**Driverless snow plough for footpaths**

**Who and why**
- Integrators look after paths at hospitals, campuses and depots. They want a small battery robot that pushes snow with a blade before staff arrive.
- Each robot is adapted to one site. Sensing and software are set up on the bench, without the vehicle.
- 20 a year, at a middle price.

**Work**
- Clears a strip at least 600 mm wide, and its wheels run on cleared ground.
- Pushes 250 N steadily, in snow up to 100 mm deep, at 4 km/h or more.
- Runs 1.5 h per charge, pushing and backing in turn.
- The blade follows dips of 25 mm. Raised, with 20 kg of snow stuck to it, it clears 90 mm.
- Turns round on a path 2 m wide.

**Knocks**
- Meets fixed ridges in the paving at full speed and carries on unaided.
- Withstands a head-on knock of 1,500 N on the blade, 50 mm in from either end.

**Size and mass**
- Passes a 750 mm gate; parks in a locker 1,300 mm long and 900 mm high.
- At most 115 kg, for two people and a van ramp.

**Safety**
- Can be stopped by hand at the robot, and from afar with the integrator's 920 MHz transmitter.
- Either stop, or a lost signal, cuts the drive and holds the robot without software.
- One person can push a dead robot away.

**Surroundings**
- Frost to −15 °C, road salt, meltwater. Electronics to IP65 (IEC 60529).
- Charges from the integrator's 24 V, 4 A charger. Its three-pin plug links pin 3 to minus.

**Who makes it**
- A small builder of special vehicles, with sheet-metal, welding and machine shops. Its usual suppliers do castings, forgings, mouldings, printing, springs, rubber, coating and electronics.

**Design reasoning**

**What 250 N asks of the wheels**

The snow takes 250 N, and I allow 70 N for rolling and the blade's drag: 320 N in all. Pushing snow is mostly a matter of grip, so I begin with what stands on the ground.

Four fixed driven wheels would put all the weight to use, but they scrub in a turn. At 115 kg, with friction of 0.5 and a 500 mm wheelbase, the scrub is 0.5 × 1,128 N × 0.25 m = 141 N m. Over a track of 530 mm, that is 53 N m for each side's motor. A gearmotor per wheel would cope, but two more motors and wheels in place of casters add about 17 kg and break the mass limit. I take the layout of a powered wheelchair: two driven rear wheels, steered by their difference in speed, and two front casters.

Its bought gearmotors suit 24 V. Each gives 300 W at 3,000 rpm, or 0.95 N m. Through 50:1 at 70 % that is 33 N m at 60 rpm. On 400 mm tyres the pair pushes 330 N at 4.5 km/h. The margin over 320 N is thin; the 60 N m peak covers short drifts. The 343 N on a wheel alone puts some 600 N on the outer of the two 25 mm shaft bearings. Push and gear forces come on top, but a 6005 bearing has a static rating of about 6,500 N.

The battery must also press on the tyres. Two 12 V, 38 Ah lead batteries weigh 26 kg and in series match the charger's 24 V; lithium would save weight that I want. They stand in line, centred 61 mm behind the rear axle, so the tyres carry 26 × 553/492 = 29 kg of them, against 13 kg if they stood mid-wheelbase. I estimate 70 kg on the rear tyres with the blade down. Then 320 N needs friction of 0.47, which block treads should find on scraped paving but not on packed snow, where some 0.3 is usual, or on ice.

A driven wheel that lifts off uneven paving pushes nothing. Each gearmotor therefore rides on a trailing arm that swings 5° each way, about 35 mm at the axle. Its spring of 13.5 N/mm, pressed 27 mm, holds 365 N near mid-stroke.

**A blade that gets past the casters**

The blade is 660 mm wide, and the rear tyres are about 605 mm over all. A caster swings its tyre 140 mm round its stem, out to 340 mm from the middle. Push arms outside that would make the robot about 2 × (340 + 5 + 25) = 740 mm wide, far past the blade. I use one central beam, with 40 mm between it and a turned caster.

The price is a corner knock: 1,500 N at 280 mm from the middle twists the beam sideways with 420 N m. A 40 × 40 × 4 tube with rounded corners has a section modulus of 5,800 mm³, so it sees 72 MPa. Braces of 6 mm tie it to the pivot sleeves at both ends.

A screw actuator of 1,200 N lifts the beam and holds it without power. Its lever is never under 215 mm, which gives 258 N m. The blade gear (16 kg) and stuck snow (20 kg) need about 151 N m. An actuator pinned solidly would hold the edge at one height, so the rod's pin runs in a 45 mm slot and the lowered blade floats.

**Meeting a ridge at walking pace**

At 115 kg and 1.26 m/s the robot carries 91 J. A rigid blade that stops it in 10 mm would see 9 kN. Sprung edge segments would need a hinge and spring each. I tip the whole blade forward on one pin, against two extension springs. After 72° the edge trails and the foot is a ramp. The springs then throw the blade back against a rubber buffer.

Snow mustn't trip it. With the blade down, the hinge is 97 mm above the ground. A push of 250 N centred 50 mm up makes 12 N m, equal to about 120 N at the edge. I estimate that the edge gives at 170 N; this is to be tested.

**Twenty a year**

No piece pays for a press tool or a mould. The frame is mainly sawn box tube and laser-cut S235 sheet of 2 and 3 mm, MIG welded and then powder coated. Mitres, copes and slots place the pieces for welding. The blade skin is 2 mm sheet, rolled; behind it sits a bolted strip of 450 HB wear steel, which can be changed.

The rear wheels are sand cast in A356, since a pattern is cheap and lets one piece join this tyre to this shaft. Bead seats and bore are turned in one chucking. At 60 N m the key presses the hub with 6,000 N on 39 × 2.9 mm, or 53 MPa, so it can stay as cast.

Pivot pins are stainless, in plastic bushes that need no grease. The electrical boxes are folded aluminium with sealed corners and foam gaskets. The sensor pod's shells are printed in PA12 and painted to close the pores. Gearmotors, dampers, tyres, caster wheels, actuator and switchgear are bought.

**Stopping, and the cables**

The contactor's coil and both spring brakes are fed through the stop button and the radio's relay in series. Either one, a lost signal or a pulled plug drops the motor supply and closes the brakes. The charger's third pin holds the contactor open. A lever on each gearbox frees its wheel for pushing.

Battery leads are 10 mm² for 35 A, with a 40 A fuse in the link between the two batteries. Motor cables are clipped to the rails near the arm pivots, where they move least. One five-pin plug joins the pod, with computer, cameras and satellite receiver, to the vehicle. Pod and deck lift off together for bench work.

**Putting it together**

The welded frame takes the swing arms first, then the batteries, slid in from behind and strapped. Boxes, side plates, struts, wheels and casters follow, then push frame and blade, then the pod. The fused battery link is bolted on last and makes the robot live. For service, door and hatch come off and the batteries slide out backward.

**Against the brief**

The model that follows lacks the changes called for below. Batteries, blade catch, lever switches and the motors' sealing hold up its release.

- Strip width: met, 660 mm against 600, wider than the tyres.
- Push: 330 N at the motors' rating against 320 N; the 70 N in that sum and the grip on scraped paving are to be tested. On packed snow, 0.3 × 687 N − 70 N leaves only 136 N; studs or chains are to be worked out.
- Speed: 4.5 km/h at 60 rpm against 4, but tyre slip and battery sag could eat the difference; to be worked out with the new batteries and tested under load.
- Running time: missed. Emptied in 1.5 h, 38 Ah of lead yields about two thirds, or 17 A on average. Pushing half the time at 35 A takes 17.5 A before any backing, and cold takes capacity away. Heated lithium iron phosphate batteries to IP65, with ballast, must replace them and take the integrator's charger; their capacity at −15 °C is to be worked out.
- Dips: met, the edge reaches 30 mm below level ground, against 25.
- Raised blade: missed. It clears 104 mm under the skid shoes, its lowest point, and the lift carries 20 kg. Gear and snow take some 19 kg off the rear springs, which dips the shoes about 7 mm, to 97 against 90; the caster tyres' squash is to be measured. But the trip springs hold only about 170 N × 97 mm = 16 N m, so the blade tips if the snow's centre lies more than some 80 mm ahead of the hinge. Wet snow of 400 kg/m³ would lie about 190 mm deep on the blade, with its centre some 95 mm out. A catch must lock the blade against tipping while it is raised, and free it on the way down; its place and its release are to be worked out.
- Turning: not shown on the spot with an empty blade, which sweeps a radius of about 0.9 m. The rear tyres' 64 kg at 265 mm grip no better than the casters' 36 kg at 492 mm, so the casters may not swing. If a test confirms that, it must roll as when loaded. With 20 kg stuck to the blade it can't turn on the spot: the casters' 20 mm trail is short, and the rear tyres slip before the casters swing. Loaded, the robot must roll into its turns, round one stopped rear wheel. The blade's far corner, 840 mm ahead of that wheel and 595 mm to its side, then sweeps 1.03 m; the far tyre's rear corner, 200 mm behind and 568 mm to the side, sweeps 0.60 m the other way. That takes 1.63 m of the path; how soon the casters come round is to be tested.
- Ridges: to be tested.
- Corner knock: to be tested. The beam holds, but the thin blade skin needs watching. The nearer hinge rib takes 1,500 N × 280/127 + 750 N = 4,060 N, 12.5 mm from the middle of its bush, which bends the 12 mm hinge pin to about 300 MPa. Stainless 304 yields at some 210 MPa, so the pivot pins are 17-4 PH, which yields above 700 MPa when aged at H1150.
- Gate: met, 660 mm straight and 681 mm with the casters sideways, against 750.
- Locker: met, 1,124 mm long (1,163 mm with the blade right down) and 783 mm high, against 1,300 and 900.
- Mass: I book 100 kg; to be weighed.
- Stops: missed with a freewheel lever out, as the brake then doesn't hold its wheel; met by the circuit as long as both levers are engaged. A switch on each lever must open the stop circuit, so the robot can't drive with one out; its mounting and its wiring through the drive board are to be worked out. The integrator must be asked whether the 920 MHz receiver suits his transmitter.
- Pushing by hand: to be tested. It should take about 70 N, also with the blade down, as a dead lift can't raise it.
- Charging: the circuit suits the charger's plug; whether the new batteries suit its voltage is to be checked.
- Bench set-up: met by the layout.
- IP65: to be tested on pod and boxes, above all the squeeze of the foam seals. The battery bay is vented and drains, so it isn't sealed. The gearmotors carry encoders out in the wet but no IP rating; they must be ordered to IP65.
- Frost and salt: to be tested. Most outdoor screws have zinc flake, also the wear strip's bolts and the caster axles with their nuts and washers, as plain zinc plating wouldn't last in road salt. The other outdoor nuts and washers, as on the skid shoes, swing arms, struts and deck, are still only zinc plated; they need zinc flake too.
- Price: not costed.

One small weakness remains in the pod: the depth camera's cable leans on its bracket's coated edge, which must get an edge guard.

design.py (build123d, millimetres) builds the pieces and their assembly, and ends with product, the parts list, where each made piece names the folder of its shop programs. Its other words: bodies: what moves as one, the first standing still; joins: how the copies of a body hold; joints: a tree, each at 0 in the pose drawn; stops: copies that meet at the end of a range; loops: pins that close a linkage; couples: gears, screws, belts and cables; rolls: how it runs on the floor; springs: their two ends; order: each copy with the way it comes from, and how far; show: about six seconds of the product at work; along: threaded on before the wire is fixed; carries: the load of its use; yearly: how many are made in a year; spec: the ratings, loads, sizes and flows of such a product; drives: what moves each axis; tools: tool points with their payload; harnesses: wires and cables with their ends, holds and runs, cut to length. Part 1 of 4:

FILE: design.py
"""Unmanned snow-pushing robot on a powered wheelchair base. X forward from the rear axle, Y left, Z up."""
import functools
import math

from build123d import *


# ---------------------------------------------------------------- sizes
SIDES = (-1, 1)  # right, left
THIN, PLATE = 2, 3  # the two usual sheet thicknesses
EDGE_BREAK = 0.3  # ground onto the open edges of sheet that is too long to tumble; they are drawn square
CLEAR = {3: 3.4, 4: 4.5, 5: 5.5, 6: 6.6, 8: 9}  # clearance holes

# Frame
SIDE_Y = 200  # plane of rail, swing arm, strut and caster
RAIL_W, RAIL_H, TUBE_WALL, TUBE_CORNER = 25, 50, 2, 1.5  # the corner radius is given in walls
RAIL_SLOPE, RAIL_TAIL, RAIL_END_R = 6, 28, 20
STRUT_TOP = (103, 368)
STRUT_HOLE, STRUT_SLOT_W, STRUT_SLOT_END = 8.2, 18, 16
HEAD_X, HEAD_D, HEAD_Z, HEAD_L, HEAD_BORE, COPE = 512, 25, 267, 148, 17, 7
BELL_D, BELL_H, BELL_R, HEAD_VENT, HEAD_VENT_Z = 42, 20, 7, 6, 139
HANDLE_D, HANDLE_R, HANDLE_AT, HANDLE_DROP = 18, 28, (72, 384), 12
CROSS, CROSS_X, KEEL_TOP = 25, (262, 400), 333
KEEL_Y, KEEL_BACK, KEEL_LOW = 88, -280, 114
BRACKET_DROP, BRACKET_W, BRACKET_NOSE, BRACKET_FOOT = 41, 90, 17, 30
FOOT_BOLTS, FOOT_NUT_D = [(330, 12), (358, 12)], 9  # along and above the rail's middle
CLIP_SCREW, CLIP_OFF, CLIP_BORE, CLIP_BAND, CLIP_W = (264, 3), 14, 9.8, 2, 12  # a P-clip on the rail's inner wall holds the motor's cable
CLIP_SPACER, CLIP_SPACER_HOLE = (6, 10, RAIL_W - TUBE_WALL), 10.2  # it passes the inner wall, so that the screw doesn't crush the rail
RAIL_DRAIN = 22  # behind the head tube's axis, at the low end of the bottom wall


def polar(r, angle, about=(0, 0)):
    return about[0] + r * math.cos(math.radians(angle)), about[1] + r * math.sin(math.radians(angle))


def on_rail(along, above=0):
    return polar(above, 90 - RAIL_SLOPE, polar(along, -RAIL_SLOPE, STRUT_TOP))


HEAD_ALONG = (HEAD_X - STRUT_TOP[0]) / math.cos(math.radians(RAIL_SLOPE))
RAIL_IN, RAIL_OUT = SIDE_Y - RAIL_W / 2, SIDE_Y + RAIL_W / 2

# Pivots: pins of 12 in flanged bushes 12 x 14 x 15
PIN_D, PIN_HOLE, PIN_PLAY = 12, 12.2, 0.05
BUSH_D, BUSH_L, BUSH_FLANGE = 14, 14, 1
SLEEVE_D, SLEEVE_BORE, SLEEVE_SEAT, SLEEVE_HOLE, SLEEVE_L, END_PLAY = 20, 13, 18, 20.2, 126, 1
FORK_GAP = SLEEVE_L + 2 * BUSH_FLANGE + END_PLAY
LIFT_SLEEVE_L = 2 * KEEL_Y - 2 * BUSH_FLANGE - END_PLAY
CLIPS = {12: (9, 18.5, 1.1), 6: (5, 11, 0.7)}  # DIN 6799 by shaft: groove, outside, thickness

# Swing arms and struts
PIVOT = on_rail(313, -RAIL_H / 2 - BRACKET_DROP)
ARM_D, ARM_SLOPE, ARM_R, ARM_Z, ARM_NOSE, ARM_BACK, ARM_SWING = 30, 30, 90, 135, 26, -50, (-5, 5)
STRUT_LOW, TIE_DOWN = (158, 185), (190, 110)
GUSSET = [(122, 138, 6), (142, 200, 12), (180, 200, 20), (256, 184, 4), (214, 142, 10), (208, 94, 14), (176, 94, 14)]
STRUT_L = math.dist(STRUT_TOP, STRUT_LOW)
COIL_D, COIL_WIRE, COIL_AT, COIL_L, COIL_FREE, COIL_TURNS = 37, 4.5, 46, 100, 127, 9  # 13.5 N/mm: the robot's weight sinks the strut nearly to mid stroke
SEAT_D, SEAT_T, DAMPER_D, DAMPER_L, DAMPER_ROD, DAMPER_TRAVEL = 40, 4, 25, 115, 10, (-24, 24)
EYE_PLAY = 0.5  # between welded and coated cheeks, which the bolt springs shut
CUP_D, CUP_SKIRT = 42, 44
MOTOR_PLATE_T, MOTOR_PLATE_L, MOTOR_PLATE_SPAN = 6, 90, (-32, 80)

# Gearmotors
WORM_Y, WORM_UP, MOTOR_D, GEAR_RATIO = 136, 45, 80, 50
GEARBOX_BOLTS = [(x, out) for x in (-32, 32) for out in (-18, 34)]
CAN_FROM, CAN_TO, BRAKE_L, MOTOR_TAIL = 62, 220, 29, 275
STACK_FROM, STACK_TO, WINDING_HEAD, BRUSH_AT = 82, 174, 12, 196
WORM_BEARINGS = (-38, 52, CAN_TO - 8)
LEVER_AT, LEVER_D, LEVER_BOSS, LEVER_UP, LEVER_L, LEVER_SWING = (-18, 40), 8, 40, 85, 80, 45  # the freewheel lever on the gearbox's nose
OUT_BEARINGS, SEAL_AT = (-27, 60), 74
LEAD_OFF = 14  # the two cables leave the tail this far above and below its axis

# Rear wheels
TYRE_D, TRACK, TYRE_SECTION, TYRE_RING, TYRE_PITCHES = 400, 530, 33, 160, 26
AXLE_Z = TYRE_D / 2
TUBE_AT, TUBE_D = (163, 0), 50
RIM_R, BEAD_R, WELL_R, RIM_HALF, BEAD_HALF, WELL_HALF = 145, 126.6, 114, 28, 22, 8  # bead seat and width of ISO 4249-3 rim 10 x 1.75, for a 2.75-10 tyre
RIM_INSIDE = [(140, RIM_HALF), (138, 25.5, 3), (123, 25.5, 4), (122.5, 13, 2), (110, 12, 4), (109.5, 0)]
HUB_BACK, HUB_FRONT, HUB_TOP, HUB_D, HUB_RECESS = -42, 12, 31, 48, 60
SPOKE_FACE = [(42, HUB_TOP), (44, 29), (106, 18), (124, 12)]
SPOKES, WINDOW_AT, WINDOW_R, WINDOW_FLARE = 3, 240, 177, 0.55
SHAFT_D, KEY_W, KEY_L, KEY_SEAT, KEYWAY_TO = 20, 6, 45, 6.5, 12.8  # DIN 6885; at 60 N m the key presses the as-cast hub with 53 MPa
VALVE_ANGLE, VALVE_HOLE, VALVE_D, VALVE_L, VALVE_THREAD = 228, 8.5, 8, 76, 8
CAP_D, CAP_H, CAP_FLOOR, CAP_SPIGOT, CAP_WALL, CAP_PLAY = 72, 5, 2, 10, 4.5, 0.3
PRY_GAP, HUB_PRY, HEAD_PRY = 1.2, 3, 1.7  # a screwdriver goes so deep under each cap's rim
CORD, CORD_SET, CORD_GROOVE, HUB_RING_AT, HEAD_RING_AT = 2, 1.75, 2.8, -5, -2.5  # O-rings, squeezed an eighth, hold the caps, which shrink in frost
WHEEL_OUT = TRACK / 2 - WORM_Y

# Casters
CASTER_D, CASTER_W, CASTER_RIM_R, CASTER_BEAD_R, CASTER_BEAD_HALF, CASTER_HUB = 240, 68, 67, 56, 25, 64
TRAIL = 20
CASTER_AT = (HEAD_X - TRAIL, CASTER_D / 2)
CROWN_Z, FORK_T, FORK_W, FORK_R, FORK_BACK, FORK_FRONT, FORK_END = 263, 5, 96, 10, -39, 26, 22
FORK_DROP = CROWN_Z - CASTER_D / 2
FORK_L = FORK_DROP + FORK_END + 1
FORK_LEG = [(FORK_FRONT, 1), (FORK_BACK, 1), (FORK_BACK, -FORK_L, FORK_END), (27 - TRAIL, -FORK_L, FORK_END), (FORK_FRONT, -40, 100)]
FORK_HOLES = [((-11, -73), 20), ((-14, -114), 14), ((-26, -52), 5), ((-1, -49), 5), ((-TRAIL, -FORK_DROP), PIN_HOLE)]
B6003, B6800, B6201 = (17, 22.8, 35, 10), (10, 12.9, 19, 5), (12, 18.4, 32, 10)  # bore, inner ring, outside, width
SEAT_TIGHT = 0.01  # on the radius of a pressed ring
STEM_COLLAR, STEM_COLLAR_D, STEM_D, STEM_NECK, STEM_TOP, STEM_TAP, STEM_HOLE = 5, 22, 15.5, 12.5, 134, 17, 17.2  # for 70 N m at a kerb

# Blade
BLADE_W, BLADE_R, BLADE_C = 660, 205, (906, 244)
FOOT_LEAN, FOOT_L, BLADE_CURL, LIP_RUN, LIP_H, LIP_L, LIP_DROOP = 25, 104, 62, 11, 18, 18, 25
STRIP_T, STRIP_H, STRIP_FROM, STRIP_BEVEL = 5, 60, 70, 45
EDGE_BOLTS, EDGE_PITCH, EDGE_BOLT_AT, SQUARE_HOLE = 7, 100, 89, 6.5  # DIN 603 M6
RIB_Y, RIB_DEPTH, RIB_FOOT, RIB_TOP, HINGE_RIB_T = 280, 28, 64, 58, 8
BLADE_TUBE, LOW_TUBE_AT, TOP_TUBE_ANGLE = 20, 52, 33
SKID_T, SKID_BOLTS, RIB_LOW = 20, [(680, 72), (702, 72)], 60
SKID = [(668, 86, 5), (728, 86, 5), (746, 50, 8), (731, 35, 15), (685, 35, 15), (668, 52, 8)]

# Push frame, lift and trip
BEAM, BEAM_WALL, BEAM_Z, BEAM_NOSE = 40, 4, 140, 20
LIFT, TRIP = (300, BEAM_Z), (713, 130)  # the trip hinge lies close behind the skin, as nearly over the edge as the foot's lean allows
LIFT_RANGE, LIFT_LEVEL = (-8.5, 10), -4.6  # the edge goes from 30 below level ground to 122 above it
TRIP_RANGE = (0, 72)  # at the end the edge trails, and the foot is a ramp of 35 degrees that rides over what it met
BRACE_T, LIFT_BRACE, TRIP_BRACE = 6, (110, 60), (80, 33)  # along the beam and along the sleeve: they carry a knock on the blade's corner
BAR_D, BAR_L, BAR_GROOVE_D, BAR_GROOVE_W, BAR_CHAMFER = 12, 142, 10, 5, 0.8
STOP_W, STOP_PAD, STOP_SQUEEZE, STOP_LEVER = 16, (30, 28, 8), 1, 40  # at the end of the trip, one bar meets a pad under the beam
STOP_OFF = BEAM / 2 + STOP_PAD[2] - STOP_SQUEEZE + STOP_W / 2
BUFFER_X, BUFFER_Z, BUFFER_D, BUFFER_H, BUFFER_PLATE, BUFFER_STUD = 644, 244, 40, 30, 2, 23  # the springs throw the other bar back against a buffer on a post
STOP_POST_H, STOP_POST_DRAIN = 108, 10
STOP_BARS = list(zip([(BUFFER_X + BUFFER_H + STOP_W / 2, BUFFER_Z), polar(BEAM_Z - TRIP[1] - STOP_OFF, 90 + TRIP_RANGE[1], polar(-STOP_LEVER, TRIP_RANGE[1], TRIP))], TRIP_RANGE))
SPRING_BACK, SPRING_FRONT = (420, 235), (670, 202)
TRIP_Y, TRIP_D, TRIP_WIRE, TRIP_TURNS, TRIP_STRETCH = 42, 24, 3, 57, 55  # the lowered edge gives at about 170 N and is over at 250, where the tyres still grip
HOOK_PAST = (BAR_GROOVE_D + TRIP_WIRE) / 2
TRIP_L = math.dist(SPRING_BACK, SPRING_FRONT) + 2 * HOOK_PAST
RAM_TOP, RAM_LOW, RAM_PIN, RAM_HOLE, LUG_GAP = (494, 435), (524, 217), 6, 6.3, 21
RAM_SHUT, RAM_ROD, RAM_TUBE, RAM_MOTOR, RAM_OFF, RAM_GEAR = 180, 20, 33, 38, 38, (14, 44)
FLOAT = 45  # slot for the rod's pin: with the rod right out, the edge floats from 30 below level ground to 58 above it
RAM_L = math.dist(RAM_TOP, RAM_LOW)

# Battery bay
BATTERY, BATTERY_RIM, TERMINAL_IN, TERMINAL_Y = (197, 166, 175), 1, 22, -55  # the battery's top stands out over its case by the rim
PAN_Z, PAN_FRONT, PAN_SIDE, SKIRT, COVER_GAP = 116, 148, 25, 24, 0.3
LID_SPAN, HATCH_GAP, HATCH_LAP, HATCH_EAVE, LUG_T = (-18, 173), 1, 15, 8, 2
BATTERY_PAD, PAD_Z, GUIDE = (150, 140, 8), 195, (400, 20)
BATTERY_X = [PAN_FRONT - THIN - BATTERY_PAD[2] / 2 - k * (BATTERY[0] - 2 * BATTERY_RIM + BATTERY_PAD[2]) for k in (1.5, 0.5)]  # three of the four posts lie under the hatch
BATTERY_TOP = PAN_Z + THIN + BATTERY[2]
POST_Z = BATTERY_TOP + 3
STRAP_W, STRAP_T, STRAP_SLOT, STRAP_Z, BUCKLE_Z = 25, 1.2, (4, 30), 274, 225
STRAP_BACK, STRAP_FRONT = (x + s * BATTERY[0] / 2 for x, s in zip(BATTERY_X, SIDES))
MAIN_FUSE, MAIN_FUSE_AT, MAIN_FUSE_PITCH, MAIN_FUSE_LEAD = (46, 30, 16), (-142, 303), 30, (9, 10)
MAIN_FUSE_SCREWS = [(MAIN_FUSE_AT[0] + s * MAIN_FUSE_PITCH / 2, MAIN_FUSE_AT[1]) for s in SIDES]
LID_SCREWS, HATCH_SCREWS, DOOR_SCREWS, DOOR_SPAN = [(0, 320), (155, 320)], [(-245, 320), (-45, 320)], [(-268, 155), (-268, 285)], (120, 305)
COVER_SCREWS = LID_SCREWS + HATCH_SCREWS + DOOR_SCREWS

# Side plates and deck
SIDE_PLATE = [(24, 378, 10), (20, 484, 4), (85, 526, 4), (476, 493, 3), (525, 446, 3), (622, 433, 6), (622, 385, 6), (506, 404, 5), (506, 328, 3), (420, 336, 3), (420, 358, 3),
              (474, 354, 6), (474, 410, 5), (275, 449, 20), (207, 446, 8), (183, 472, 10), (103, 471, 15), (78, 456, 15), (78, 394, 6), (122, 386, 6), (122, 350, 6), (62, 350, 10)]
DECK_Z, DECK_R, WING_X, WING_TOP = 465, 162, (106, 264), (522, 511)
DECK_BOLTS = [(120, 509), (120, 489), (248, 503), (248, 484)]
DECK_BAR, DECK_BAR_TAP = 16, 16
DECK_HALF = RAIL_IN - PLATE

# Boxes
GLAND_Z, BOX_LIP, BOX_GAP, GASKET_T, GASKET_SET, GASKET_W, LID_SCREW_DOWN = 382, 20, 0.4, 6, 4, 10, 7
SWITCH_BOX, SWITCH_AT = (160, 190, 109), (80, 0, KEEL_TOP + THIN)
CONTROL_BOX, CONTROL_AT = (202, 184, 50), (341, 0, KEEL_TOP + CROSS + 1)
LID_SCREW_X = 50
PLUS_Y, MINUS_Y, STOP_Y, VENT_Y = 42, 14, -14, -42  # cables and vent at the control box's back
LINK_X, POWER_X, SIGNAL_X, RAM_X = 282, 333, 367, 417  # the cables at its sides
LINK_FACE, LINK_TAIL, PLUG_REACH, PLUG_RING, PLUG_TURN, PLUG_ARM, PLUG_TILT = 4, 15, 8.5, 14, 26, 29, 15  # the pod's M12 connector, IEC 61076-2-101
PLUS_UP, MINUS_UP = (38, 72), (116, MINUS_Y)  # the battery leads rise here
ISOLATOR_AT, CHARGE_AT, SWITCH_VENT = (57, 398), (-64, 372), (-64, 415)  # (y, z) on the switch box's back
FUSES_AT, FUSE_L = [(-15, 372), (-25, 415)], 28  # logic and charger
CONTACTOR_AT, CONTACTOR_EARS, CONTACTOR_STUD_D, STUD_PITCH, STUD_L = (100, PLUS_Y), 72, 5, 30, 12
SWITCH_SCREWS = [(62, 76), (140, 76), (62, -76), (140, -76)]
CONTACTOR_FEET = [(CONTACTOR_AT[0] + s * CONTACTOR_EARS / 2, PLUS_Y) for s in SIDES]
CONTROL_SCREW_Y, RIVET_NUT_D = 70, 7
CLINCH_HOLE, STANDOFF_D, STANDOFF_L, STANDOFF_TAP = {4: 5.4, 5: 6.4}, 4.2, 16, 6.5
BOARD_T, DRIVE_BOARD, DRIVE_X = 1.6, (150, 108), 360
DRIVE_HOLES = [(-69, 28), (-54, -48), (-54, 48), (32, -48), (32, 48), (69, 0)]
CUBE, CUBE_IN, CUBE_PIN, CUBE_HOLE = (10, 10, 6), 9, 1.13, 1.85  # the board's two threaded power terminals
CUBES_AT = [(CUBE_IN - DRIVE_BOARD[0] / 2, y) for y in (PLUS_Y, MINUS_Y)]
CUBE_PINS = [(i * (CUBE[0] - CUBE_PIN) / 2, j * (CUBE[1] - CUBE_PIN) / 2) for i in (-1, 0, 1) for j in (-1, 0, 1)]
HEAT_BLOCK, HEAT_PAD_T = (40, 56, 12), 2.5  # the board squeezes the pad to 2

# Pod
POD_X, POD_Z, POD_R, POD_WALL = 218, DECK_Z + PLATE, 157, 3
BAND_Z, BAND_H, DOME_Z, COLLAR_R = 125, 16, 150, 148
SPLIT_Z = BAND_Z + BAND_H
HOOD_X, HOOD_FRONT, HOOD_BACK, HOOD_BLEND = 163, (38, 156, 315, 9), (58, 156, 304, 40), 14  # half width, bottom, top, corner
SURROUND_L, PANE_T = 8, 2
POST_ANGLES = (55, 125, 235, 305)  # beside the boxes, where a key reaches them from below
POSTS = [polar(135, angle) for angle in POST_ANGLES]
TIE_ROD, CAP_NUT_TAP = 155, 4.8  # each rod is locked into its cap nut with strong thread locker, and turns as a bolt
POD_GASKET, LED_W, LED_Z = (143, 151), 8, BAND_Z + 5.5
POD_FEET = [polar(100, 45 + 90 * k) for k in range(4)]
POD_GLAND, POD_VENT, BOSS_Z = (-40, -122), (-30, 118), 14
COMPUTER_AT, COMPUTER_HOLES = (-35, 45), [(x, y) for x in (-46, 46) for y in (-40, 40)]
POD_BOARD, POD_BOARD_AT, POD_BOARD_HOLES = (104, 60), (4, -66), [(x, y) for x in (-48, 48) for y in (-26, 26)]
RADIO, RADIO_AT, RADIO_HOLES = (40, 60, 24), (-100, -42), [(0, s * 36) for s in SIDES]
BUTTON_TILT, BUTTON_PAD, BUTTON_WALL, BUTTON_HOLE = 45, 40, 5, 22.3  # the stop button stands on the dome's back, 760 above the ground
SONAR_Z, SONAR_D, SONAR_SPAN, SONAR_PAD, SONAR_WALL = 70, 18, (-42, 8), 32, 6  # the reversing sensor
MAST_X, MAST_W, MAST_TOP, MAST_FOOT, MAST_CHEEK, SHELF_BACK = 126, 72, 288, 22, (46, 16), 38  # the cheeks' depth at the foot and at the top
MAST_SCREWS = [(x, s * 48) for x in (89, 111) for s in SIDES]
DEPTH_AT, CAMERA_AT, RECEIVER_AT = (12, 226), (-19, 215), (0, 80)  # (y, z) on the sensor bracket
DEPTH_PITCH, CAMERA_PITCH, RECEIVER_PITCH, LAMP_PITCH, LAMP_X, ANTENNA_X = 90, 28, 50, 28, 108, 62


# ---------------------------------------------------------------- sketches
def outline(corners):
    """A polygon; a third number at a corner is its radius."""
    with BuildSketch() as sketch:
        with BuildLine():
            Polyline(*[c[:2] for c in corners], close=True)
        make_face()
        for c in corners:
            if len(c) > 2:
                fillet(sketch.vertices().sort_by_distance((*c[:2], 0))[0], c[2])
    return sketch.sketch


def folded(middle, t):
    """Section of a bent sheet from the corners of its middle line, each with its inside radius."""
    ways = [(Vector(*b[:2]) - Vector(*a[:2])).normalized() for a, b in zip(middle, middle[1:])]
    faces = {1: [], -1: []}
    for corner, a, b in zip(middle, [ways[0], *ways], [*ways, ways[-1]]):
        mitre = Vector(-a.Y - b.Y, a.X + b.X) / (1 + a.dot(b))
        for side, points in faces.items():
            p = Vector(*corner[:2]) + mitre * (side * t / 2)
            points.append((p.X, p.Y, *[r + t * (side * a.cross(b).Z < 0) for r in corner[2:]]))
    return outline(faces[1] + faces[-1][::-1])


def holes(places, d):
    with BuildSketch() as sketch:
        with Locations(*places):
            Circle(d / 2)
    return sketch.sketch


def section(corners):
    """Half section of a round piece, as (radius, z)."""
    return Plane.XZ * outline(corners)


def datum(point, t):
    """Sketch plane of a plate that is drawn in the robot's side view, with its origin at that point."""
    return Plane(origin=(-point[0], -point[1], -t / 2))


def box_section(w, h, wall=TUBE_WALL):
    with BuildSketch() as sketch:
        RectangleRounded(w, h, TUBE_CORNER * wall)
        RectangleRounded(w - 2 * wall, h - 2 * wall, (TUBE_CORNER - 1) * wall, mode=Mode.SUBTRACT)
    return sketch.sketch


UP = (Align.CENTER, Align.CENTER, Align.MIN)
DOWN = (Align.CENTER, Align.CENTER, Align.MAX)
CUT = Mode.SUBTRACT


def ring(bore, outside, height):
    with BuildPart() as part:
        Cylinder(outside / 2, height, align=UP)
        Cylinder(bore / 2, height, align=UP, mode=CUT)
    return part.part


def tray(length, width, walls):
    """Sheet of 2 with its edges folded up; walls: their heights at +x, +y, -x, -y (0: none). The corners are relieved."""
    bend = 2 * THIN
    halves = (length / 2, width / 2) * 2
    flat = [half - bend * bool(h) for half, h in zip(halves, walls)]
    wide = [half - (THIN + 0.2) * bool(h) for half, h in zip(halves, walls)]
    with BuildPart() as part:
        extrude(outline([(flat[0], flat[1]), (-flat[2], flat[1]), (-flat[2], -flat[3]), (flat[0], -flat[3])]), THIN)
        for k, h in enumerate(walls):
            if h:
                out, along = Vector(*polar(1, 90 * k)), Vector(*polar(1, 90 * k - 90))
                mid, before, after = halves[k] - THIN / 2, (k + 1) % 4, k - 1
                root = folded([(flat[k] - 1, THIN / 2), (mid, THIN / 2, THIN), (mid, h)], THIN)
                extrude(Plane(along * -flat[before], out, along) * root, flat[before] + flat[after], dir=along)
                wall = folded([(mid, bend + 1), (mid, h)], THIN)
                extrude(Plane(along * -wide[before], out, along) * wall, wide[before] + wide[after], dir=along)
    return part.part


# ---------------------------------------------------------------- frame
def rail(side):
    with BuildPart() as tube:
        extrude(Plane.YZ.offset(-RAIL_TAIL) * box_section(RAIL_W, RAIL_H), RAIL_TAIL + HEAD_ALONG)
        half = RAIL_H / 2
        with BuildSketch(Plane.XZ):
            add(outline([(HEAD_ALONG, half), (-RAIL_TAIL, half, RAIL_END_R), (-RAIL_TAIL, -half, RAIL_END_R), (HEAD_ALONG, -half)]))
            Circle(STRUT_HOLE / 2, mode=CUT)
            add(holes([(s, -HANDLE_DROP) for s in HANDLE_AT], HANDLE_D + 0.4), mode=CUT)
            add(holes([CLIP_SCREW], CLEAR[5]), mode=CUT)
        extrude(amount=RAIL_W, both=True, mode=Mode.INTERSECT)
        for places, d in ((FOOT_BOLTS, FOOT_NUT_D), ([CLIP_SCREW], CLIP_SPACER_HOLE)):  # in the inner wall
            extrude(Plane.XZ * holes(places, d), RAIL_W, dir=(0, -side, 0), mode=CUT)
        with BuildSketch():  # the damper's rod passes the bottom wall, and meltwater leaves by it
            SlotCenterPoint((-RAIL_TAIL, 0), (STRUT_SLOT_END, 0), STRUT_SLOT_W)
            add(holes([(HEAD_ALONG - RAIL_DRAIN, 0)], STRUT_HOLE))
        extrude(amount=-RAIL_H, mode=CUT)
        with Locations(Location((HEAD_ALONG, 0, 0), (0, -RAIL_SLOPE, 0))):  # mitred and coped to the upright head tube
            Box(2 * COPE, 2 * RAIL_W, 2 * RAIL_H, mode=CUT)
            Cylinder(HEAD_D / 2, 2 * RAIL_H, mode=CUT)
    return tube.part


def make_right_rail():
    return rail(-1)


def make_left_rail():
    return rail(1)


def make_cross_tube():
    with BuildPart() as tube:
        extrude(Plane.XZ * box_section(CROSS, CROSS), RAIL_IN, both=True)
        extrude(holes([(0, s * CONTROL_SCREW_Y) for s in SIDES], RIVET_NUT_D), CROSS, mode=CUT)
    return tube.part


LOW_SEAT, TOP_SEAT = CROWN_Z + STEM_COLLAR + B6003[3] - HEAD_Z, CROWN_Z + STEM_TOP - HEAD_Z
LOW_R, TOP_R = B6003[2] / 2 - SEAT_TIGHT, B6800[2] / 2 - SEAT_TIGHT / 2
HEAD_OUTSIDE = [(BELL_D / 2 - 0.5, 0), (BELL_D / 2, 0.5), (BELL_D / 2, BELL_H, BELL_R), (HEAD_D / 2, BELL_H + 2), (HEAD_D / 2, HEAD_L - 0.5), (HEAD_D / 2 - 0.5, HEAD_L)]
HEAD_TOP_BORE = [(B6800[2] / 2 + 0.5, HEAD_L), (TOP_R, HEAD_L - 0.5), (TOP_R, TOP_SEAT), (HEAD_BORE / 2, TOP_SEAT)]
HEAD_LOW_BORE = [(B6003[2] / 2 + 0.5, 0), (LOW_R, 0.5), (LOW_R, LOW_SEAT), (15.5, LOW_SEAT), (15.5, LOW_SEAT + 1), (HEAD_BORE / 2, LOW_SEAT + 1)]


def make_head_tube():
    with BuildPart() as tube:
        revolve(section(HEAD_OUTSIDE + HEAD_TOP_BORE + HEAD_LOW_BORE[::-1]), Axis.Z)
        extrude(Plane.XZ * holes([(0, HEAD_VENT_Z)], HEAD_VENT), HEAD_D, mode=CUT)
    return tube.part


def make_side_bar():
    span, out = HANDLE_AT[1] - HANDLE_AT[0], RAIL_W + HANDLE_R
    with BuildPart() as handle:
        with BuildLine():
            FilletPolyline((0, 0), (0, out), (span, out), (span, 0), radius=HANDLE_R)
        with BuildSketch(Plane.XZ):
            Circle(HANDLE_D / 2)
            Circle(HANDLE_D / 2 - TUBE_WALL, mode=CUT)
        sweep()
    return handle.part


def make_pivot_bracket():
    """Origin on the pivot, in the outer face; the foot lies under the rail."""
    top, half = BRACKET_DROP - PLATE / 2, BRACKET_W / 2
    with BuildPart() as bracket:
        extrude(Plane.YZ * folded([(PLATE / 2, -BRACKET_NOSE - 1), (PLATE / 2, top, PLATE), (BRACKET_FOOT, top)], PLATE), half, both=True)
        with BuildSketch(Plane.XZ):
            edge = [(half, BRACKET_DROP + 1), (half, BRACKET_DROP - 8), (11, -BRACKET_NOSE, BRACKET_NOSE)]
            add(outline(edge + [(-c[0], *c[1:]) for c in edge[::-1]]))
            Circle(PIN_HOLE / 2, mode=CUT)
        extrude(amount=2 * BRACKET_FOOT, both=True, mode=Mode.INTERSECT)
    return bracket.part


def make_keel_plate():
    """Side of the battery bay; its nose carries the pivots of swing arm and push frame."""
    nose, back, top = PIVOT[0] + 20, KEEL_BACK + THIN, KEEL_TOP - THIN  # clear of the bends of door and lid
    with BuildPart() as keel:
        with BuildSketch(datum(LIFT, PLATE)):
            add(outline([(back, KEEL_LOW, 3), (LIFT[0] + 18, KEEL_LOW, 25), (nose, PIVOT[1] - 10, 25), (nose, KEEL_TOP, 5), (LID_SPAN[1] + 15, KEEL_TOP), (LID_SPAN[1] + 5, top), (back, top, 3)]))
            add(outline([(238, 172, 12), (315, 172, 12), (378, 258, 12), (378, 302, 12), (238, 302, 12)]), mode=CUT)
            add(holes([LIFT, PIVOT], PIN_HOLE), mode=CUT)
            add(holes(COVER_SCREWS, CLINCH_HOLE[5]), mode=CUT)
            add(holes(MAIN_FUSE_SCREWS, CLEAR[4]), mode=CUT)
        extrude(amount=PLATE)
    return keel.part


def make_actuator_lug():
    x, z = RAM_TOP
    back, front, top = CROSS_X[1] - CROSS / 2, CROSS_X[1] + CROSS / 2, KEEL_TOP + CROSS - 3
    with BuildPart() as lug:
        with BuildSketch(datum(RAM_TOP, PLATE)):
            add(outline([(back, KEEL_TOP), (back, KEEL_TOP - 18, 6), (x - 24, KEEL_TOP - 18, 30), (x - 24, z - 14, 4), (x + 12, z - 10, 9), (x + 12, z + 12, 11), (x - 46, z + 12, 20),
                         (x - 46, top, 4), (front, top), (front, KEEL_TOP)]))
            add(holes([RAM_TOP], RAM_HOLE), mode=CUT)
        extrude(amount=PLATE)
    return lug.part


BAY_L, BAY_X = PAN_FRONT - KEEL_BACK, (PAN_FRONT + KEEL_BACK) / 2
COVER_HALF = KEEL_Y + PLATE + COVER_GAP + THIN
HATCH_UP = THIN + GASKET_SET


def make_battery_pan():
    with BuildPart() as pan:
        add(tray(BAY_L, 2 * KEEL_Y, (KEEL_TOP - PAN_Z, PAN_SIDE, 0, PAN_SIDE)))
        extrude(holes([(x, y) for x in (-BAY_L / 2 + 9, BAY_L / 2 - 16) for y in (-60, 60)], 6), THIN, mode=CUT)  # drains
        wide, long = STRAP_SLOT
        with Locations((STRAP_BACK - wide / 2 - BAY_X, 0, 0), Location((BAY_L / 2, 0, STRAP_Z + wide / 2 - PAN_Z), (0, 90, 0))):
            Box(wide, long, 3 * THIN, mode=CUT)
    return pan.part


def make_battery_guide():
    """Fills the room between the pan's lip and the batteries"""
    with BuildPart() as guide:
        with BuildSketch():
            RectangleRounded(*GUIDE, 3)
        extrude(amount=PLATE)
    return guide.part


def make_battery_pad():
    """Stuck on each battery's front: the strap draws both against the pan's front wall"""
    with BuildPart() as pad:
        with BuildSketch():
            RectangleRounded(*BATTERY_PAD[:2], 8)
        extrude(amount=BATTERY_PAD[2])
    return pad.part


def bay_cover(back, front, screws, rise=0):
    mid, top = COVER_HALF - THIN / 2, rise + THIN / 2
    with BuildPart() as cover:
        extrude(Plane.YZ.offset(back) * folded([(-mid, THIN - SKIRT), (-mid, top, THIN), (mid, top, THIN), (mid, THIN - SKIRT)], THIN), front - back, dir=(1, 0, 0))
        extrude(Plane.XZ * holes([(x, z - KEEL_TOP) for x, z in screws], CLEAR[5] + 0.5), COVER_HALF, both=True, mode=CUT)
    return cover.part


def make_battery_lid():
    with BuildPart() as lid:
        add(bay_cover(*LID_SPAN, LID_SCREWS))
        extrude(holes(SWITCH_SCREWS, CLINCH_HOLE[5]), THIN, mode=CUT)
        extrude(holes([PLUS_UP, MINUS_UP], 22), THIN, mode=CUT)
    return lid.part


LAP_X, LAP_W = LID_SPAN[0] + HATCH_LAP / 2, 2 * (COVER_HALF - 2 * THIN)


def make_battery_hatch():
    """It laps the lid on a seal and overhangs the door; with both off, the batteries slide out backward"""
    with BuildPart() as hatch:
        add(bay_cover(KEEL_BACK - HATCH_EAVE, LID_SPAN[0] - HATCH_GAP, HATCH_SCREWS, HATCH_UP))
        with Locations((LAP_X - HATCH_GAP / 2, 0, HATCH_UP)):
            Box(HATCH_LAP + HATCH_GAP, LAP_W, THIN, align=UP)
    return hatch.part


def make_hatch_seal():
    with BuildPart() as seal:
        Box(HATCH_LAP - 2 * HATCH_GAP, LAP_W, GASKET_T, align=UP)
    return seal.part


def make_battery_door():
    mid = COVER_HALF - THIN / 2
    with BuildPart() as door:
        channel = folded([(SKIRT - THIN, -mid), (-THIN / 2, -mid, THIN), (-THIN / 2, mid, THIN), (SKIRT - THIN, mid)], THIN)
        extrude(Plane.XY.offset(DOOR_SPAN[0] - PAN_Z) * channel, DOOR_SPAN[1] - DOOR_SPAN[0], dir=(0, 0, 1))
        with Locations((-THIN / 2, 0, 0)):
            Box(THIN, 2 * KEEL_Y - 1, KEEL_TOP + HATCH_UP - HATCH_GAP - PAN_Z, align=UP)
        extrude(Plane.XZ * holes([(x - KEEL_BACK, z - PAN_Z) for x, z in DOOR_SCREWS], CLEAR[5] + 0.5), COVER_HALF, both=True, mode=CUT)
        with BuildSketch(Plane.YZ):  # vents for charging gas
            with Locations((0, 196)), GridLocations(100, 9, 2, 3):
                SlotOverall(40, 4)
        extrude(amount=-THIN, mode=CUT)
    return door.part


def make_side_plate():
    with BuildPart() as plate:
        with BuildSketch(datum(STRUT_TOP, PLATE)):
            add(outline(SIDE_PLATE))
            add(holes([STRUT_TOP], CLEAR[8]), mode=CUT)
            add(holes([*DECK_BOLTS, (POD_X, DECK_Z - DECK_BAR / 2), *(on_rail(*b) for b in FOOT_BOLTS)], CLEAR[6]), mode=CUT)
        extrude(amount=PLATE)
    return plate.part


def make_deck():
    mid, (back, front) = DECK_HALF - PLATE / 2, (x - POD_X for x in WING_X)
    high, low = (z - DECK_Z for z in WING_TOP)
    with BuildPart() as deck:
        extrude(Plane.YZ.offset(back) * folded([(-mid, high), (-mid, PLATE / 2, 4), (mid, PLATE / 2, 4), (mid, high)], PLATE), front - back, dir=(1, 0, 0))
        with BuildSketch(Plane.XZ):
            add(outline([(back, -1), (front, -1), (front, low, 5), (back, high, 5)]))
            add(holes([(x - POD_X, z - DECK_Z) for x, z in DECK_BOLTS], CLEAR[6]), mode=CUT)
        extrude(amount=SIDE_Y, both=True, mode=Mode.INTERSECT)
        Cylinder(DECK_R, PLATE, align=UP)
        extrude(holes(POD_FEET, CLEAR[5]), PLATE, mode=CUT)
        extrude(holes([POD_GLAND, POD_VENT], 24), PLATE, mode=CUT)
        extrude(holes(POSTS, 14), PLATE, mode=CUT)  # the nuts of the dome's tie rods stand out here
    return deck.part


def blind_tap(d, thread):
    """Half section of a tapped blind hole that goes down from z = 0."""
    core = (d - 1) / 2
    return section([(0, 0), (d / 2, 0), (d / 2, -thread), (core, -thread), (core, -thread - 3), (0, -thread - 3 - 0.6 * core)])


def make_deck_bar():
    with BuildPart() as bar:
        Box(DECK_BAR, DECK_BAR, DECK_HALF, align=UP)
        revolve(Pos(0, 0, DECK_HALF) * blind_tap(6, DECK_BAR_TAP), Axis.Z, mode=CUT)
        mirror(about=Plane.XY)
    return bar.part


# ---------------------------------------------------------------- pivots
def sleeve(length):
    with BuildPart() as part:
        add(ring(SLEEVE_BORE, SLEEVE_D, length / 2))
        with Locations((0, 0, length / 2)):
            Cylinder(BUSH_D / 2, SLEEVE_SEAT, align=DOWN, mode=CUT)
        mirror(about=Plane.XY)
    return part.part


def make_pivot_sleeve():
    return sleeve(SLEEVE_L)


def make_lift_sleeve():
    return sleeve(LIFT_SLEEVE_L)


PINS = {"pivot": (PIN_D, FORK_GAP + 2 * PLATE, 8), "lift": (PIN_D, 2 * (KEEL_Y + PLATE), 4), "actuator": (RAM_PIN, LUG_GAP + 2 * PLATE, 2)}  # diameter, grip, height of the head
CLIP_GAP, PIN_FLATS, PIN_FLANGE = 0.7, 15, 2


def pin_outside(d, grip, high):
    """From the head to the tip; the head bears on z = 0."""
    r, head, end = (d - PIN_PLAY) / 2, d - 1, grip + 5
    return [(head - 1, -high), (head, 1 - high), (head, 0), (r, 0), (r, end - 0.8), (r - 0.8, end)]


def headed_pin(d, grip, high):
    groove, _, thick = CLIPS[d]
    edge = pin_outside(d, grip, high)
    with BuildPart() as pin:
        revolve(section([(0, edge[0][1]), *edge, (0, edge[-1][1])]), Axis.Z)
        with Locations((0, 0, grip + CLIP_GAP)):
            add(ring(groove, d + 1, thick + 0.05), mode=CUT)
    return pin.part


def make_pivot_pin():
    with BuildPart() as pin:
        add(headed_pin(*PINS["pivot"]))
        with BuildSketch(Plane.XY.offset(-PIN_FLANGE)):
            Circle(PIN_D)
            RegularPolygon(PIN_FLATS / 2, 6, major_radius=False, mode=CUT)
        extrude(amount=-PIN_D, mode=CUT)
    return pin.part


def make_lift_pin():
    return headed_pin(*PINS["lift"])


def make_actuator_pin():
    return headed_pin(*PINS["actuator"])


# ---------------------------------------------------------------- swing arms and struts
ARM_DROP = PIVOT[1] - ARM_Z
ARM_SLANT = ARM_DROP / math.sin(math.radians(ARM_SLOPE))


def make_arm_tube():
    """Origin on the pivot."""
    nose = polar(ARM_NOSE, ARM_SLOPE)
    with BuildPart() as arm:
        with BuildLine():
            FilletPolyline(nose, polar(-ARM_SLANT, ARM_SLOPE), (ARM_BACK - PIVOT[0], -ARM_DROP), radius=ARM_R)
        with BuildSketch(Plane(origin=nose, z_dir=polar(1, ARM_SLOPE))):
            Circle(ARM_D / 2)
            Circle(ARM_D / 2 - TUBE_WALL, mode=CUT)
        sweep()
        Cylinder(SLEEVE_HOLE / 2, 2 * ARM_D, mode=CUT)
    return arm.part


def make_arm_gusset():
    with BuildPart() as gusset:
        with BuildSketch(datum(STRUT_LOW, PLATE)):
            add(outline(GUSSET))
            add(holes([STRUT_LOW, TIE_DOWN], STRUT_HOLE + 0.2), mode=CUT)
        extrude(amount=PLATE)
    return gusset.part


def make_motor_plate():
    half = MOTOR_PLATE_L / 2
    inner, outer = MOTOR_PLATE_SPAN
    with BuildPart() as plate:
        with BuildSketch():
            add(outline([(-half, inner, 8), (half, inner, 8), (half, outer, 8), (-half, outer, 8)]))
            add(holes(GEARBOX_BOLTS, CLEAR[8]), mode=CUT)
        extrude(amount=MOTOR_PLATE_T)
    return plate.part


TIE_SLEEVE, AXLE_SPACER = (9, 13, ARM_D - EYE_PLAY), (13, 18, (FORK_W - CASTER_HUB) / 2 - FORK_T)  # bore, outside, length


def make_tie_down_sleeve():
    return ring(*TIE_SLEEVE)


def make_strut_spring():
    return ring(COIL_D - 2 * COIL_WIRE, COIL_D, COIL_L)


SEAT_AT = COIL_AT + COIL_L
CUP_OUTSIDE = [(CUP_D / 2, -CUP_SKIRT), (CUP_D / 2, SEAT_T - 3), (CUP_D / 2 - 3, SEAT_T)]
CUP_BORE = [(COIL_D / 2 + 1.3, -CUP_SKIRT), (COIL_D / 2 + 0.8, 0.5 - CUP_SKIRT), (COIL_D / 2 + 0.8, 0)]


def make_spring_cup():
    with BuildPart() as cup:
        revolve(section([*CUP_OUTSIDE, (STRUT_HOLE / 2, SEAT_T), (STRUT_HOLE / 2, 0), *CUP_BORE[::-1]]), Axis.Z)
    return cup.part


def eye(width):
    with BuildPart() as part:
        Cylinder(10, 18, rotation=(90, 0, 0))
        Cylinder(7, width, rotation=(90, 0, 0))
    return part.part


def make_damper_body():
    r, bore = DAMPER_D / 2, DAMPER_ROD / 2 + 0.05
    with BuildPart() as body:
        revolve(section([(0, 7), (7, 7), (7, 14), (r, 20), (r, COIL_AT - 8), (SEAT_D / 2, COIL_AT - 8), (SEAT_D / 2, COIL_AT), (r, COIL_AT), (r, DAMPER_L), (bore, DAMPER_L), (bore, 30), (0, 30)]), Axis.Z)
        with Locations((0, 0, COIL_AT - 6)), PolarLocations(SEAT_D / 2, 8):  # notches of the preload ring
            Box(4, 5, 6, mode=CUT)
        add(eye(ARM_D - EYE_PLAY))
        Cylinder(4.05, 40, rotation=(90, 0, 0), mode=CUT)
    return body.part


ROD_END = SEAT_AT + SEAT_T + 12


def make_damper_rod():
    r, low = DAMPER_ROD / 2, 30 - DAMPER_TRAVEL[0]
    with BuildPart() as rod:
        revolve(section([(0, low), (r, low), (r, SEAT_AT), (4, SEAT_AT), (4, ROD_END), (0, ROD_END)]), Axis.Z)
    return rod.part


def make_damper_eye():
    """Screws onto the rod and clamps the spring's cup"""
    low = SEAT_AT + SEAT_T
    with BuildPart() as part:
        revolve(section([(0, ROD_END + 2), (4, ROD_END + 2), (4, low), (7, low), (7, ROD_END + 4), (5, ROD_END + 6), (5, STRUT_L - 7), (0, STRUT_L - 7)]), Axis.Z)
        with Locations((0, 0, STRUT_L)):
            add(eye(RAIL_W - 2 * TUBE_WALL - EYE_PLAY))
            Cylinder(4.05, 40, rotation=(90, 0, 0), mode=CUT)
    return part.part


# ---------------------------------------------------------------- gearmotor, bought as one unit
GEARBOX_FOOT = AXLE_Z - ARM_Z - ARM_D / 2 - MOTOR_PLATE_T


@functools.cache
def make_gearbox_right():
    """The output runs along +z, the worm along x above it."""
    worm = Plane(origin=(0, WORM_UP, 0), x_dir=(0, 1, 0), z_dir=(1, 0, 0))
    with BuildPart() as case:
        revolve(section([(0, -31), (42, -31, 3), (42, 22, 3), (30, 30), (29, SEAL_AT + 8, 2), (0, SEAL_AT + 8)]), Axis.Z)
        with Locations((0, 11 - GEARBOX_FOOT, 8)):
            Box(86, 22, 72)
        revolve(worm * section([(0, -44), (20, -44, 4), (20, 40), (MOTOR_D / 2, 52), (MOTOR_D / 2, CAN_FROM), (0, CAN_FROM)]), Axis(worm.origin, worm.z_dir))
        spindle = Plane.XZ.offset(-LEVER_BOSS)
        extrude(spindle * holes([LEVER_AT], 18), LEVER_BOSS)
        extrude(spindle * holes([LEVER_AT], LEVER_D + 0.1), LEVER_BOSS / 2, mode=CUT)
        low, high = OUT_BEARINGS
        revolve(section([(0, low - 1), (18, low - 1), (18, low), (23.5, low), (23.5, -13), (38, -13), (38, 13), (20, 16), (20, high), (23.5, high), (23.5, SEAL_AT + 8), (0, SEAL_AT + 8)]), Axis.Z, mode=CUT)
        back, front = WORM_BEARINGS[:2]
        tunnel = [(0, back - 1), (9, back - 1), (9, back), (13, back), (13, back + 8), (11, back + 8), (11, front), (13, front), (13, CAN_FROM), (0, CAN_FROM)]
        revolve(worm * section(tunnel), Axis(worm.origin, worm.z_dir), mode=CUT)
        extrude(Plane.XZ.offset(GEARBOX_FOOT) * holes(GEARBOX_BOLTS, 8), -17, mode=CUT)
    return case.part


def make_gearbox_left():
    with BuildPart() as case:
        add(make_gearbox_right())
        mirror(about=Plane.XZ, mode=Mode.REPLACE)
    return case.part


def make_freewheel_lever():
    """Swung inward to its second detent, it draws the dog clutch out of the worm wheel, and the robot can be pushed."""
    high = LEVER_UP - LEVER_BOSS
    with BuildPart() as lever:
        with BuildLine(Plane.XZ):
            FilletPolyline((0, -LEVER_BOSS / 2), (0, high), (-LEVER_L, high), radius=15)
        with BuildSketch(Plane.XY.offset(-LEVER_BOSS / 2)):
            Circle(LEVER_D / 2)
        sweep()
        with Locations((-LEVER_L, 0, high)):
            Cylinder(9, 30, rotation=(0, 90, 0))
        fillet(lever.edges().group_by(Axis.X)[0], 4)
    return lever.part


KEY_AT = WHEEL_OUT + (HUB_BACK + HUB_FRONT) / 2


def make_output_shaft():
    """With its worm wheel."""
    shoulder, end, r = WHEEL_OUT + HUB_BACK, WHEEL_OUT + HUB_FRONT - 1, SHAFT_D / 2 - 0.01
    low, high = OUT_BEARINGS
    with BuildPart() as shaft:
        revolve(section([(0, low), (12.48, low), (12.48, low + 12), (15, low + 12), (15, -10), (35.5, -10), (35.5, 10), (15, 10), (15, high), (12.48, high), (12.48, shoulder), (r, shoulder),
                         (r, end - 1), (r - 1, end), (6, end), (6, end + 19), (5, end + 20), (0, end + 20)]), Axis.Z)
        with BuildSketch(Plane.YZ.offset(KEY_SEAT)):
            with Locations((0, KEY_AT)):
                SlotOverall(KEY_L, KEY_W, rotation=90)
        extrude(amount=KEY_W, mode=CUT)
    return shaft.part


def make_motor_housing():
    """Steel can with two magnets, the brush holders and the end shield."""
    r, seat = MOTOR_D / 2, WORM_BEARINGS[2]
    with BuildPart() as can:
        revolve(section([(r, CAN_FROM), (r, CAN_TO, 2), (13, CAN_TO), (13, seat), (9, seat), (9, seat - 3), (r - 3, seat - 3), (r - 3, CAN_FROM)]), Axis.Z)
        with BuildSketch(Plane.XY.offset(STACK_FROM)):
            Circle(r - 2)
            Circle(27, mode=CUT)
            Rectangle(MOTOR_D, 22, mode=CUT)
        extrude(amount=STACK_TO - STACK_FROM)
        with Locations((0, 0, BRUSH_AT)), PolarLocations(14.2, 2):
            Box(24, 12, 9, align=(Align.MIN, Align.CENTER, Align.CENTER))
        with Locations((0, 0, BRUSH_AT)), PolarLocations(r, 2):
            Cylinder(9, 8, rotation=(0, 90, 0))
    return can.part


def make_armature():
    """Worm, winding heads, stack and commutator on one shaft."""
    back, r, first, last = WORM_BEARINGS[0], 4.98, STACK_FROM - WINDING_HEAD, STACK_TO + WINDING_HEAD
    with BuildPart() as rotor:
        revolve(section([(0, back), (r, back), (r, back + 8), (6.5, back + 8), (6.5, -18), (9, -16), (9, 16), (6.5, 18), (6.5, WORM_BEARINGS[1]), (r, WORM_BEARINGS[1]), (r, first), (22, first, 6),
                         (22, STACK_FROM), (26, STACK_FROM), (26, STACK_TO), (22, STACK_TO), (22, last, 6), (14, last), (14, BRUSH_AT + 9), (r, BRUSH_AT + 9),
                         (r, CAN_TO), (4, CAN_TO), (4, MOTOR_TAIL - 12), (0, MOTOR_TAIL - 12)]), Axis.Z)
    return rotor.part


def make_brake_coil():
    with BuildPart() as coil:
        revolve(section([(23, 0), (28, 0), (28, BRAKE_L), (8, BRAKE_L), (8, 5.4), (23, 5.4)]), Axis.Z)
    return coil.part


def make_brake_disc():
    with BuildPart() as disc:
        revolve(section([(4, 0.2), (21, 0.2), (21, 5.2), (7, 5.2), (7, 12), (4, 12)]), Axis.Z)
    return disc.part


def make_encoder_reader():
    with BuildPart() as reader:
        with Locations((18.5, 0, 0)):
            Box(16, 24, 12, align=UP)
        fillet(reader.edges().filter_by(Axis.Z), 2)
    return reader.part


def make_motor_cover():
    length = MOTOR_TAIL - CAN_TO
    with BuildPart() as cover:
        revolve(section([(37, 0), (36, length - 4, 6), (0, length - 4), (0, length - 6), (34, length - 6, 4), (35, 0)]), Axis.Z)
        extrude(Plane.XY.offset(length - 5) * holes([(s * LEAD_OFF, 0) for s in SIDES], 14), 5)
    return cover.part


# ---------------------------------------------------------------- rear wheels
RIM_CHANNEL = [(WELL_R, WELL_HALF), (BEAD_R - 2, WELL_HALF), (BEAD_R, WELL_HALF + 2), (BEAD_R, BEAD_HALF), (RIM_R - 2, BEAD_HALF), (RIM_R, BEAD_HALF + 2), (RIM_R, RIM_HALF)]


def wheel_body(hub, rim):
    """Three broad spokes with sloping flanks between a hub and a rim; rim is its outer half."""
    with BuildPart() as body:
        root = RIM_INSIDE[-1][0]
        revolve(section([*hub, *SPOKE_FACE, (root + 3, WELL_HALF + 1), (root + 3, -5), (root - 3, 0, 4)]), Axis.Z)
        with PolarLocations(WINDOW_AT, SPOKES):
            Cone(WINDOW_R, WINDOW_R + 36 * WINDOW_FLARE, 36, align=UP, mode=CUT)
            Cone(WINDOW_R + 6 * WINDOW_FLARE, WINDOW_R, 6, align=DOWN, mode=CUT)
        half = rim + RIM_INSIDE
        revolve(section(half + [(r, -z, *corner) for r, z, *corner in half[::-1] if z]), Axis.Z)
    return body.part


HUB_ROOT = [(HUB_D / 2 + 9, 0), (HUB_D / 2 + 3, -6)]
HUB_OUTSIDE = [(HUB_D / 2, -6), (HUB_D / 2, HUB_BACK + 1), (HUB_D / 2 - 1, HUB_BACK)]

HUB_BORE = [(SHAFT_D / 2 + 0.5, HUB_BACK), (SHAFT_D / 2, HUB_BACK + 0.5), (SHAFT_D / 2, HUB_FRONT)]
HUB_POCKET = [(HUB_RECESS / 2, HUB_FRONT), (HUB_RECESS / 2, HUB_TOP - 1), (HUB_RECESS / 2 + 1, HUB_TOP)]


def make_rear_wheel():
    with BuildPart() as wheel:
        add(wheel_body(HUB_ROOT + HUB_OUTSIDE + HUB_BORE + HUB_POCKET, RIM_CHANNEL))
        with Locations((KEYWAY_TO / 2, 0, HUB_BACK)):
            Box(KEYWAY_TO, KEY_W, HUB_FRONT - HUB_BACK, align=UP, mode=CUT)
        with Locations(Plane(origin=polar(WELL_R, VALVE_ANGLE), z_dir=polar(1, VALVE_ANGLE))):
            Cylinder(VALVE_HOLE / 2, 20, mode=CUT)
    return wheel.part


HUB_RING, HEAD_RING = HUB_RECESS - 2 * CORD_SET, B6800[2] - 2 * CORD_SET
CAP_SKIRT = [(HUB_RECESS / 2 - 0.8, -CAP_SPIGOT), ((HUB_RECESS - CAP_PLAY) / 2, 1.5 - CAP_SPIGOT), ((HUB_RECESS - CAP_PLAY) / 2, 0),
             (CAP_D / 2 - HUB_PRY, 0), (CAP_D / 2 - HUB_PRY, PRY_GAP), (CAP_D / 2, PRY_GAP), (CAP_D / 2, 3)]
CAP_CROWN = [(CAP_D / 2 - 1, CAP_H - 1), (CAP_D / 2 - 10, CAP_H)]
DIMPLE_AT, DIMPLE_D, DIMPLE_DEEP = (0, 22), 4, 1


def make_hub_cap():
    inner = HUB_RECESS / 2 - CAP_WALL
    with BuildPart() as cap:
        revolve(section([(0, CAP_FLOOR), (inner, CAP_FLOOR), (inner, -CAP_SPIGOT), *CAP_SKIRT, *CAP_CROWN, (0, CAP_H)]), Axis.Z)
        with Locations((0, 0, HUB_RING_AT - CORD_GROOVE / 2)):
            add(ring(HUB_RING, HUB_RECESS, CORD_GROOVE), mode=CUT)
        extrude(Plane.XY.offset(CAP_H) * holes([DIMPLE_AT], DIMPLE_D), -DIMPLE_DEEP, mode=CUT)
    return cap.part


KNOBS = [(0, 0, 6.9, 17), (0.5, 27, 8, 14), (0, 51, 8, 13), (0.5, 76, 4.5, 9)]  # place in the pitch, angle round the section, height, width


def make_rear_tyre():
    shoulder = polar(TYRE_SECTION, 113, (TYRE_RING, 0))
    bead = [shoulder, (RIM_R + 0.5, BEAD_HALF), (BEAD_R, BEAD_HALF)]
    with BuildPart() as tyre:
        with BuildSketch(Plane.XZ):
            with BuildLine():
                Polyline(*bead, *[(r, -z) for r, z in bead[::-1]])
                ThreePointArc((shoulder[0], -shoulder[1]), (TYRE_RING + TYRE_SECTION, 0), shoulder)
            make_face()
            add(holes([TUBE_AT], TUBE_D + 0.1), mode=CUT)
        revolve(axis=Axis.Z)
        blocks = []
        for phase, angle, high, wide in KNOBS:
            for a in {angle, -angle}:
                r, z = polar(TYRE_SECTION - 3, a, (TYRE_RING, 0))
                with PolarLocations(0, TYRE_PITCHES, 360 * phase / TYRE_PITCHES - 90), Locations(Location((r, 0, z), (0, 90 - a, 0))):
                    blocks += Box(wide, 15, high + 3, align=UP, mode=Mode.PRIVATE).solids()
        add(blocks)
    return tyre.part


VALVE = Location(Plane(origin=polar(TUBE_AT[0] - VALVE_L, VALVE_ANGLE), z_dir=polar(-1, VALVE_ANGLE)))  # its tip


def make_valve_cap():
    with BuildPart() as cap:
        revolve(section([(0, 0), (VALVE_D / 2, 0), (VALVE_D / 2, -VALVE_THREAD), (5.2, -VALVE_THREAD), (5.2, 1), (3, 4, 1), (0, 4)]), Axis.Z)
    return cap.part


def make_inner_tube():
    def skin(r):
        with BuildSketch() as sketch:
            with Locations(TUBE_AT):
                Circle(r)
                Rectangle(2 * r - 2, 2 * r + 1, mode=Mode.INTERSECT)
        return Plane.XZ * sketch.sketch

    with BuildPart() as tube:
        revolve(skin(TUBE_D / 2), Axis.Z)
        with Locations(VALVE):
            Cylinder(VALVE_D / 2, VALVE_L, align=DOWN)
            Cylinder(1.5, VALVE_L, align=DOWN, mode=CUT)
        revolve(skin(TUBE_D / 2 - 1.8), Axis.Z, mode=CUT)
    return tube.part


# ---------------------------------------------------------------- casters
def make_fork():
    """Origin on the stem's axis, in the top of the crown."""
    mid, low = (FORK_W - FORK_T) / 2, -FORK_L
    with BuildPart() as fork:
        extrude(Plane.YZ * folded([(-mid, low - 1), (-mid, -FORK_T / 2, FORK_R), (mid, -FORK_T / 2, FORK_R), (mid, low - 1)], FORK_T), 60, both=True)
        with BuildSketch(Plane.XZ):
            add(outline(FORK_LEG))
            for place, d in FORK_HOLES:
                add(holes([place], d), mode=CUT)
        extrude(amount=FORK_W, both=True, mode=Mode.INTERSECT)
        Cylinder(STEM_HOLE / 2, FORK_T, align=DOWN, mode=CUT)
    return fork.part


STEM_END = STEM_TOP + B6800[3] - 0.2
STEM_FOOT = [(B6003[0] / 2 - 1, -FORK_T - 4), (B6003[0] / 2, -FORK_T - 3), (B6003[0] / 2, 0), (STEM_COLLAR_D / 2, 0)]
STEM_SEAT_R = (B6003[0] + SEAT_TIGHT) / 2
STEM_SHANK = [(STEM_COLLAR_D / 2, STEM_COLLAR), (STEM_SEAT_R, STEM_COLLAR), (STEM_SEAT_R, STEM_COLLAR + B6003[3]), (STEM_D / 2, STEM_COLLAR + B6003[3] + 5), (STEM_D / 2, STEM_TOP - 10),
              (STEM_NECK / 2, STEM_TOP - 4), (STEM_NECK / 2, STEM_TOP), (B6800[0] / 2, STEM_TOP), (B6800[0] / 2, STEM_END - 0.4), (B6800[0] / 2 - 0.4, STEM_END)]


def make_stem():
    with BuildPart() as stem:
        revolve(section([(0, STEM_FOOT[0][1]), *STEM_FOOT, *STEM_SHANK, (0, STEM_END)]), Axis.Z)
        revolve(Pos(0, 0, STEM_END) * blind_tap(6, STEM_TAP), Axis.Z, mode=CUT)
    return stem.part


HEAD_CAP = [(B6800[2] / 2 - 0.6, -5.8), ((B6800[2] - CAP_PLAY) / 2, -5.3), ((B6800[2] - CAP_PLAY) / 2, 0),
            (HEAD_D / 2 - HEAD_PRY, 0), (HEAD_D / 2 - HEAD_PRY, PRY_GAP), (HEAD_D / 2, PRY_GAP), (HEAD_D / 2, 2.2), (HEAD_D / 2 - 1, 3.2)]


def make_head_cap():
    with BuildPart() as cap:
        revolve(section([(0, HEAD_CAP[0][1]), *HEAD_CAP, (0, HEAD_CAP[-1][1])]), Axis.Z)
        with Locations((0, 0, HEAD_RING_AT - CORD_GROOVE / 2)):
            add(ring(HEAD_RING, B6800[2], CORD_GROOVE), mode=CUT)
    return cap.part


def make_axle_spacer():
    return ring(*AXLE_SPACER)


def make_caster_rim():
    """Two pressed halves with four ribs and four bolts, on a hub tube."""
    half, seat, flange = CASTER_HUB / 2, B6201[2] / 2 - SEAT_TIGHT, CASTER_BEAD_HALF
    with BuildPart() as rim:
        revolve(section([(14, 0), (14, half - B6201[3]), (seat, half - B6201[3]), (seat, half), (19, half), (20, 14, 4), (CASTER_BEAD_R - 4, 14, 4), (CASTER_BEAD_R - 2, flange + 2, 3), (CASTER_RIM_R, flange + 2.5, 1),
                         (CASTER_RIM_R, flange), (CASTER_BEAD_R, flange), (CASTER_BEAD_R, 0), (CASTER_BEAD_R - 2, 0), (CASTER_BEAD_R - 2, 12), (18, 12), (18, 0)]), Axis.Z)
        for k in range(4):
            extrude(Rot(0, 0, 55 + 90 * k) * section([(18.5, 13), (CASTER_BEAD_R - 2, 13), (CASTER_BEAD_R - 2, 20), (18.5, 27)]), 2, both=True)
        with BuildSketch(Plane.XY.offset(14)):
            with PolarLocations(40, 4, 10):
                RegularPolygon(6.5, 6, major_radius=False)
        extrude(amount=7)
        with Locations((0, 0, 21)), PolarLocations(40, 4, 10):
            Cylinder(4, 3, align=UP)
        mirror(about=Plane.XY)
    return rim.part
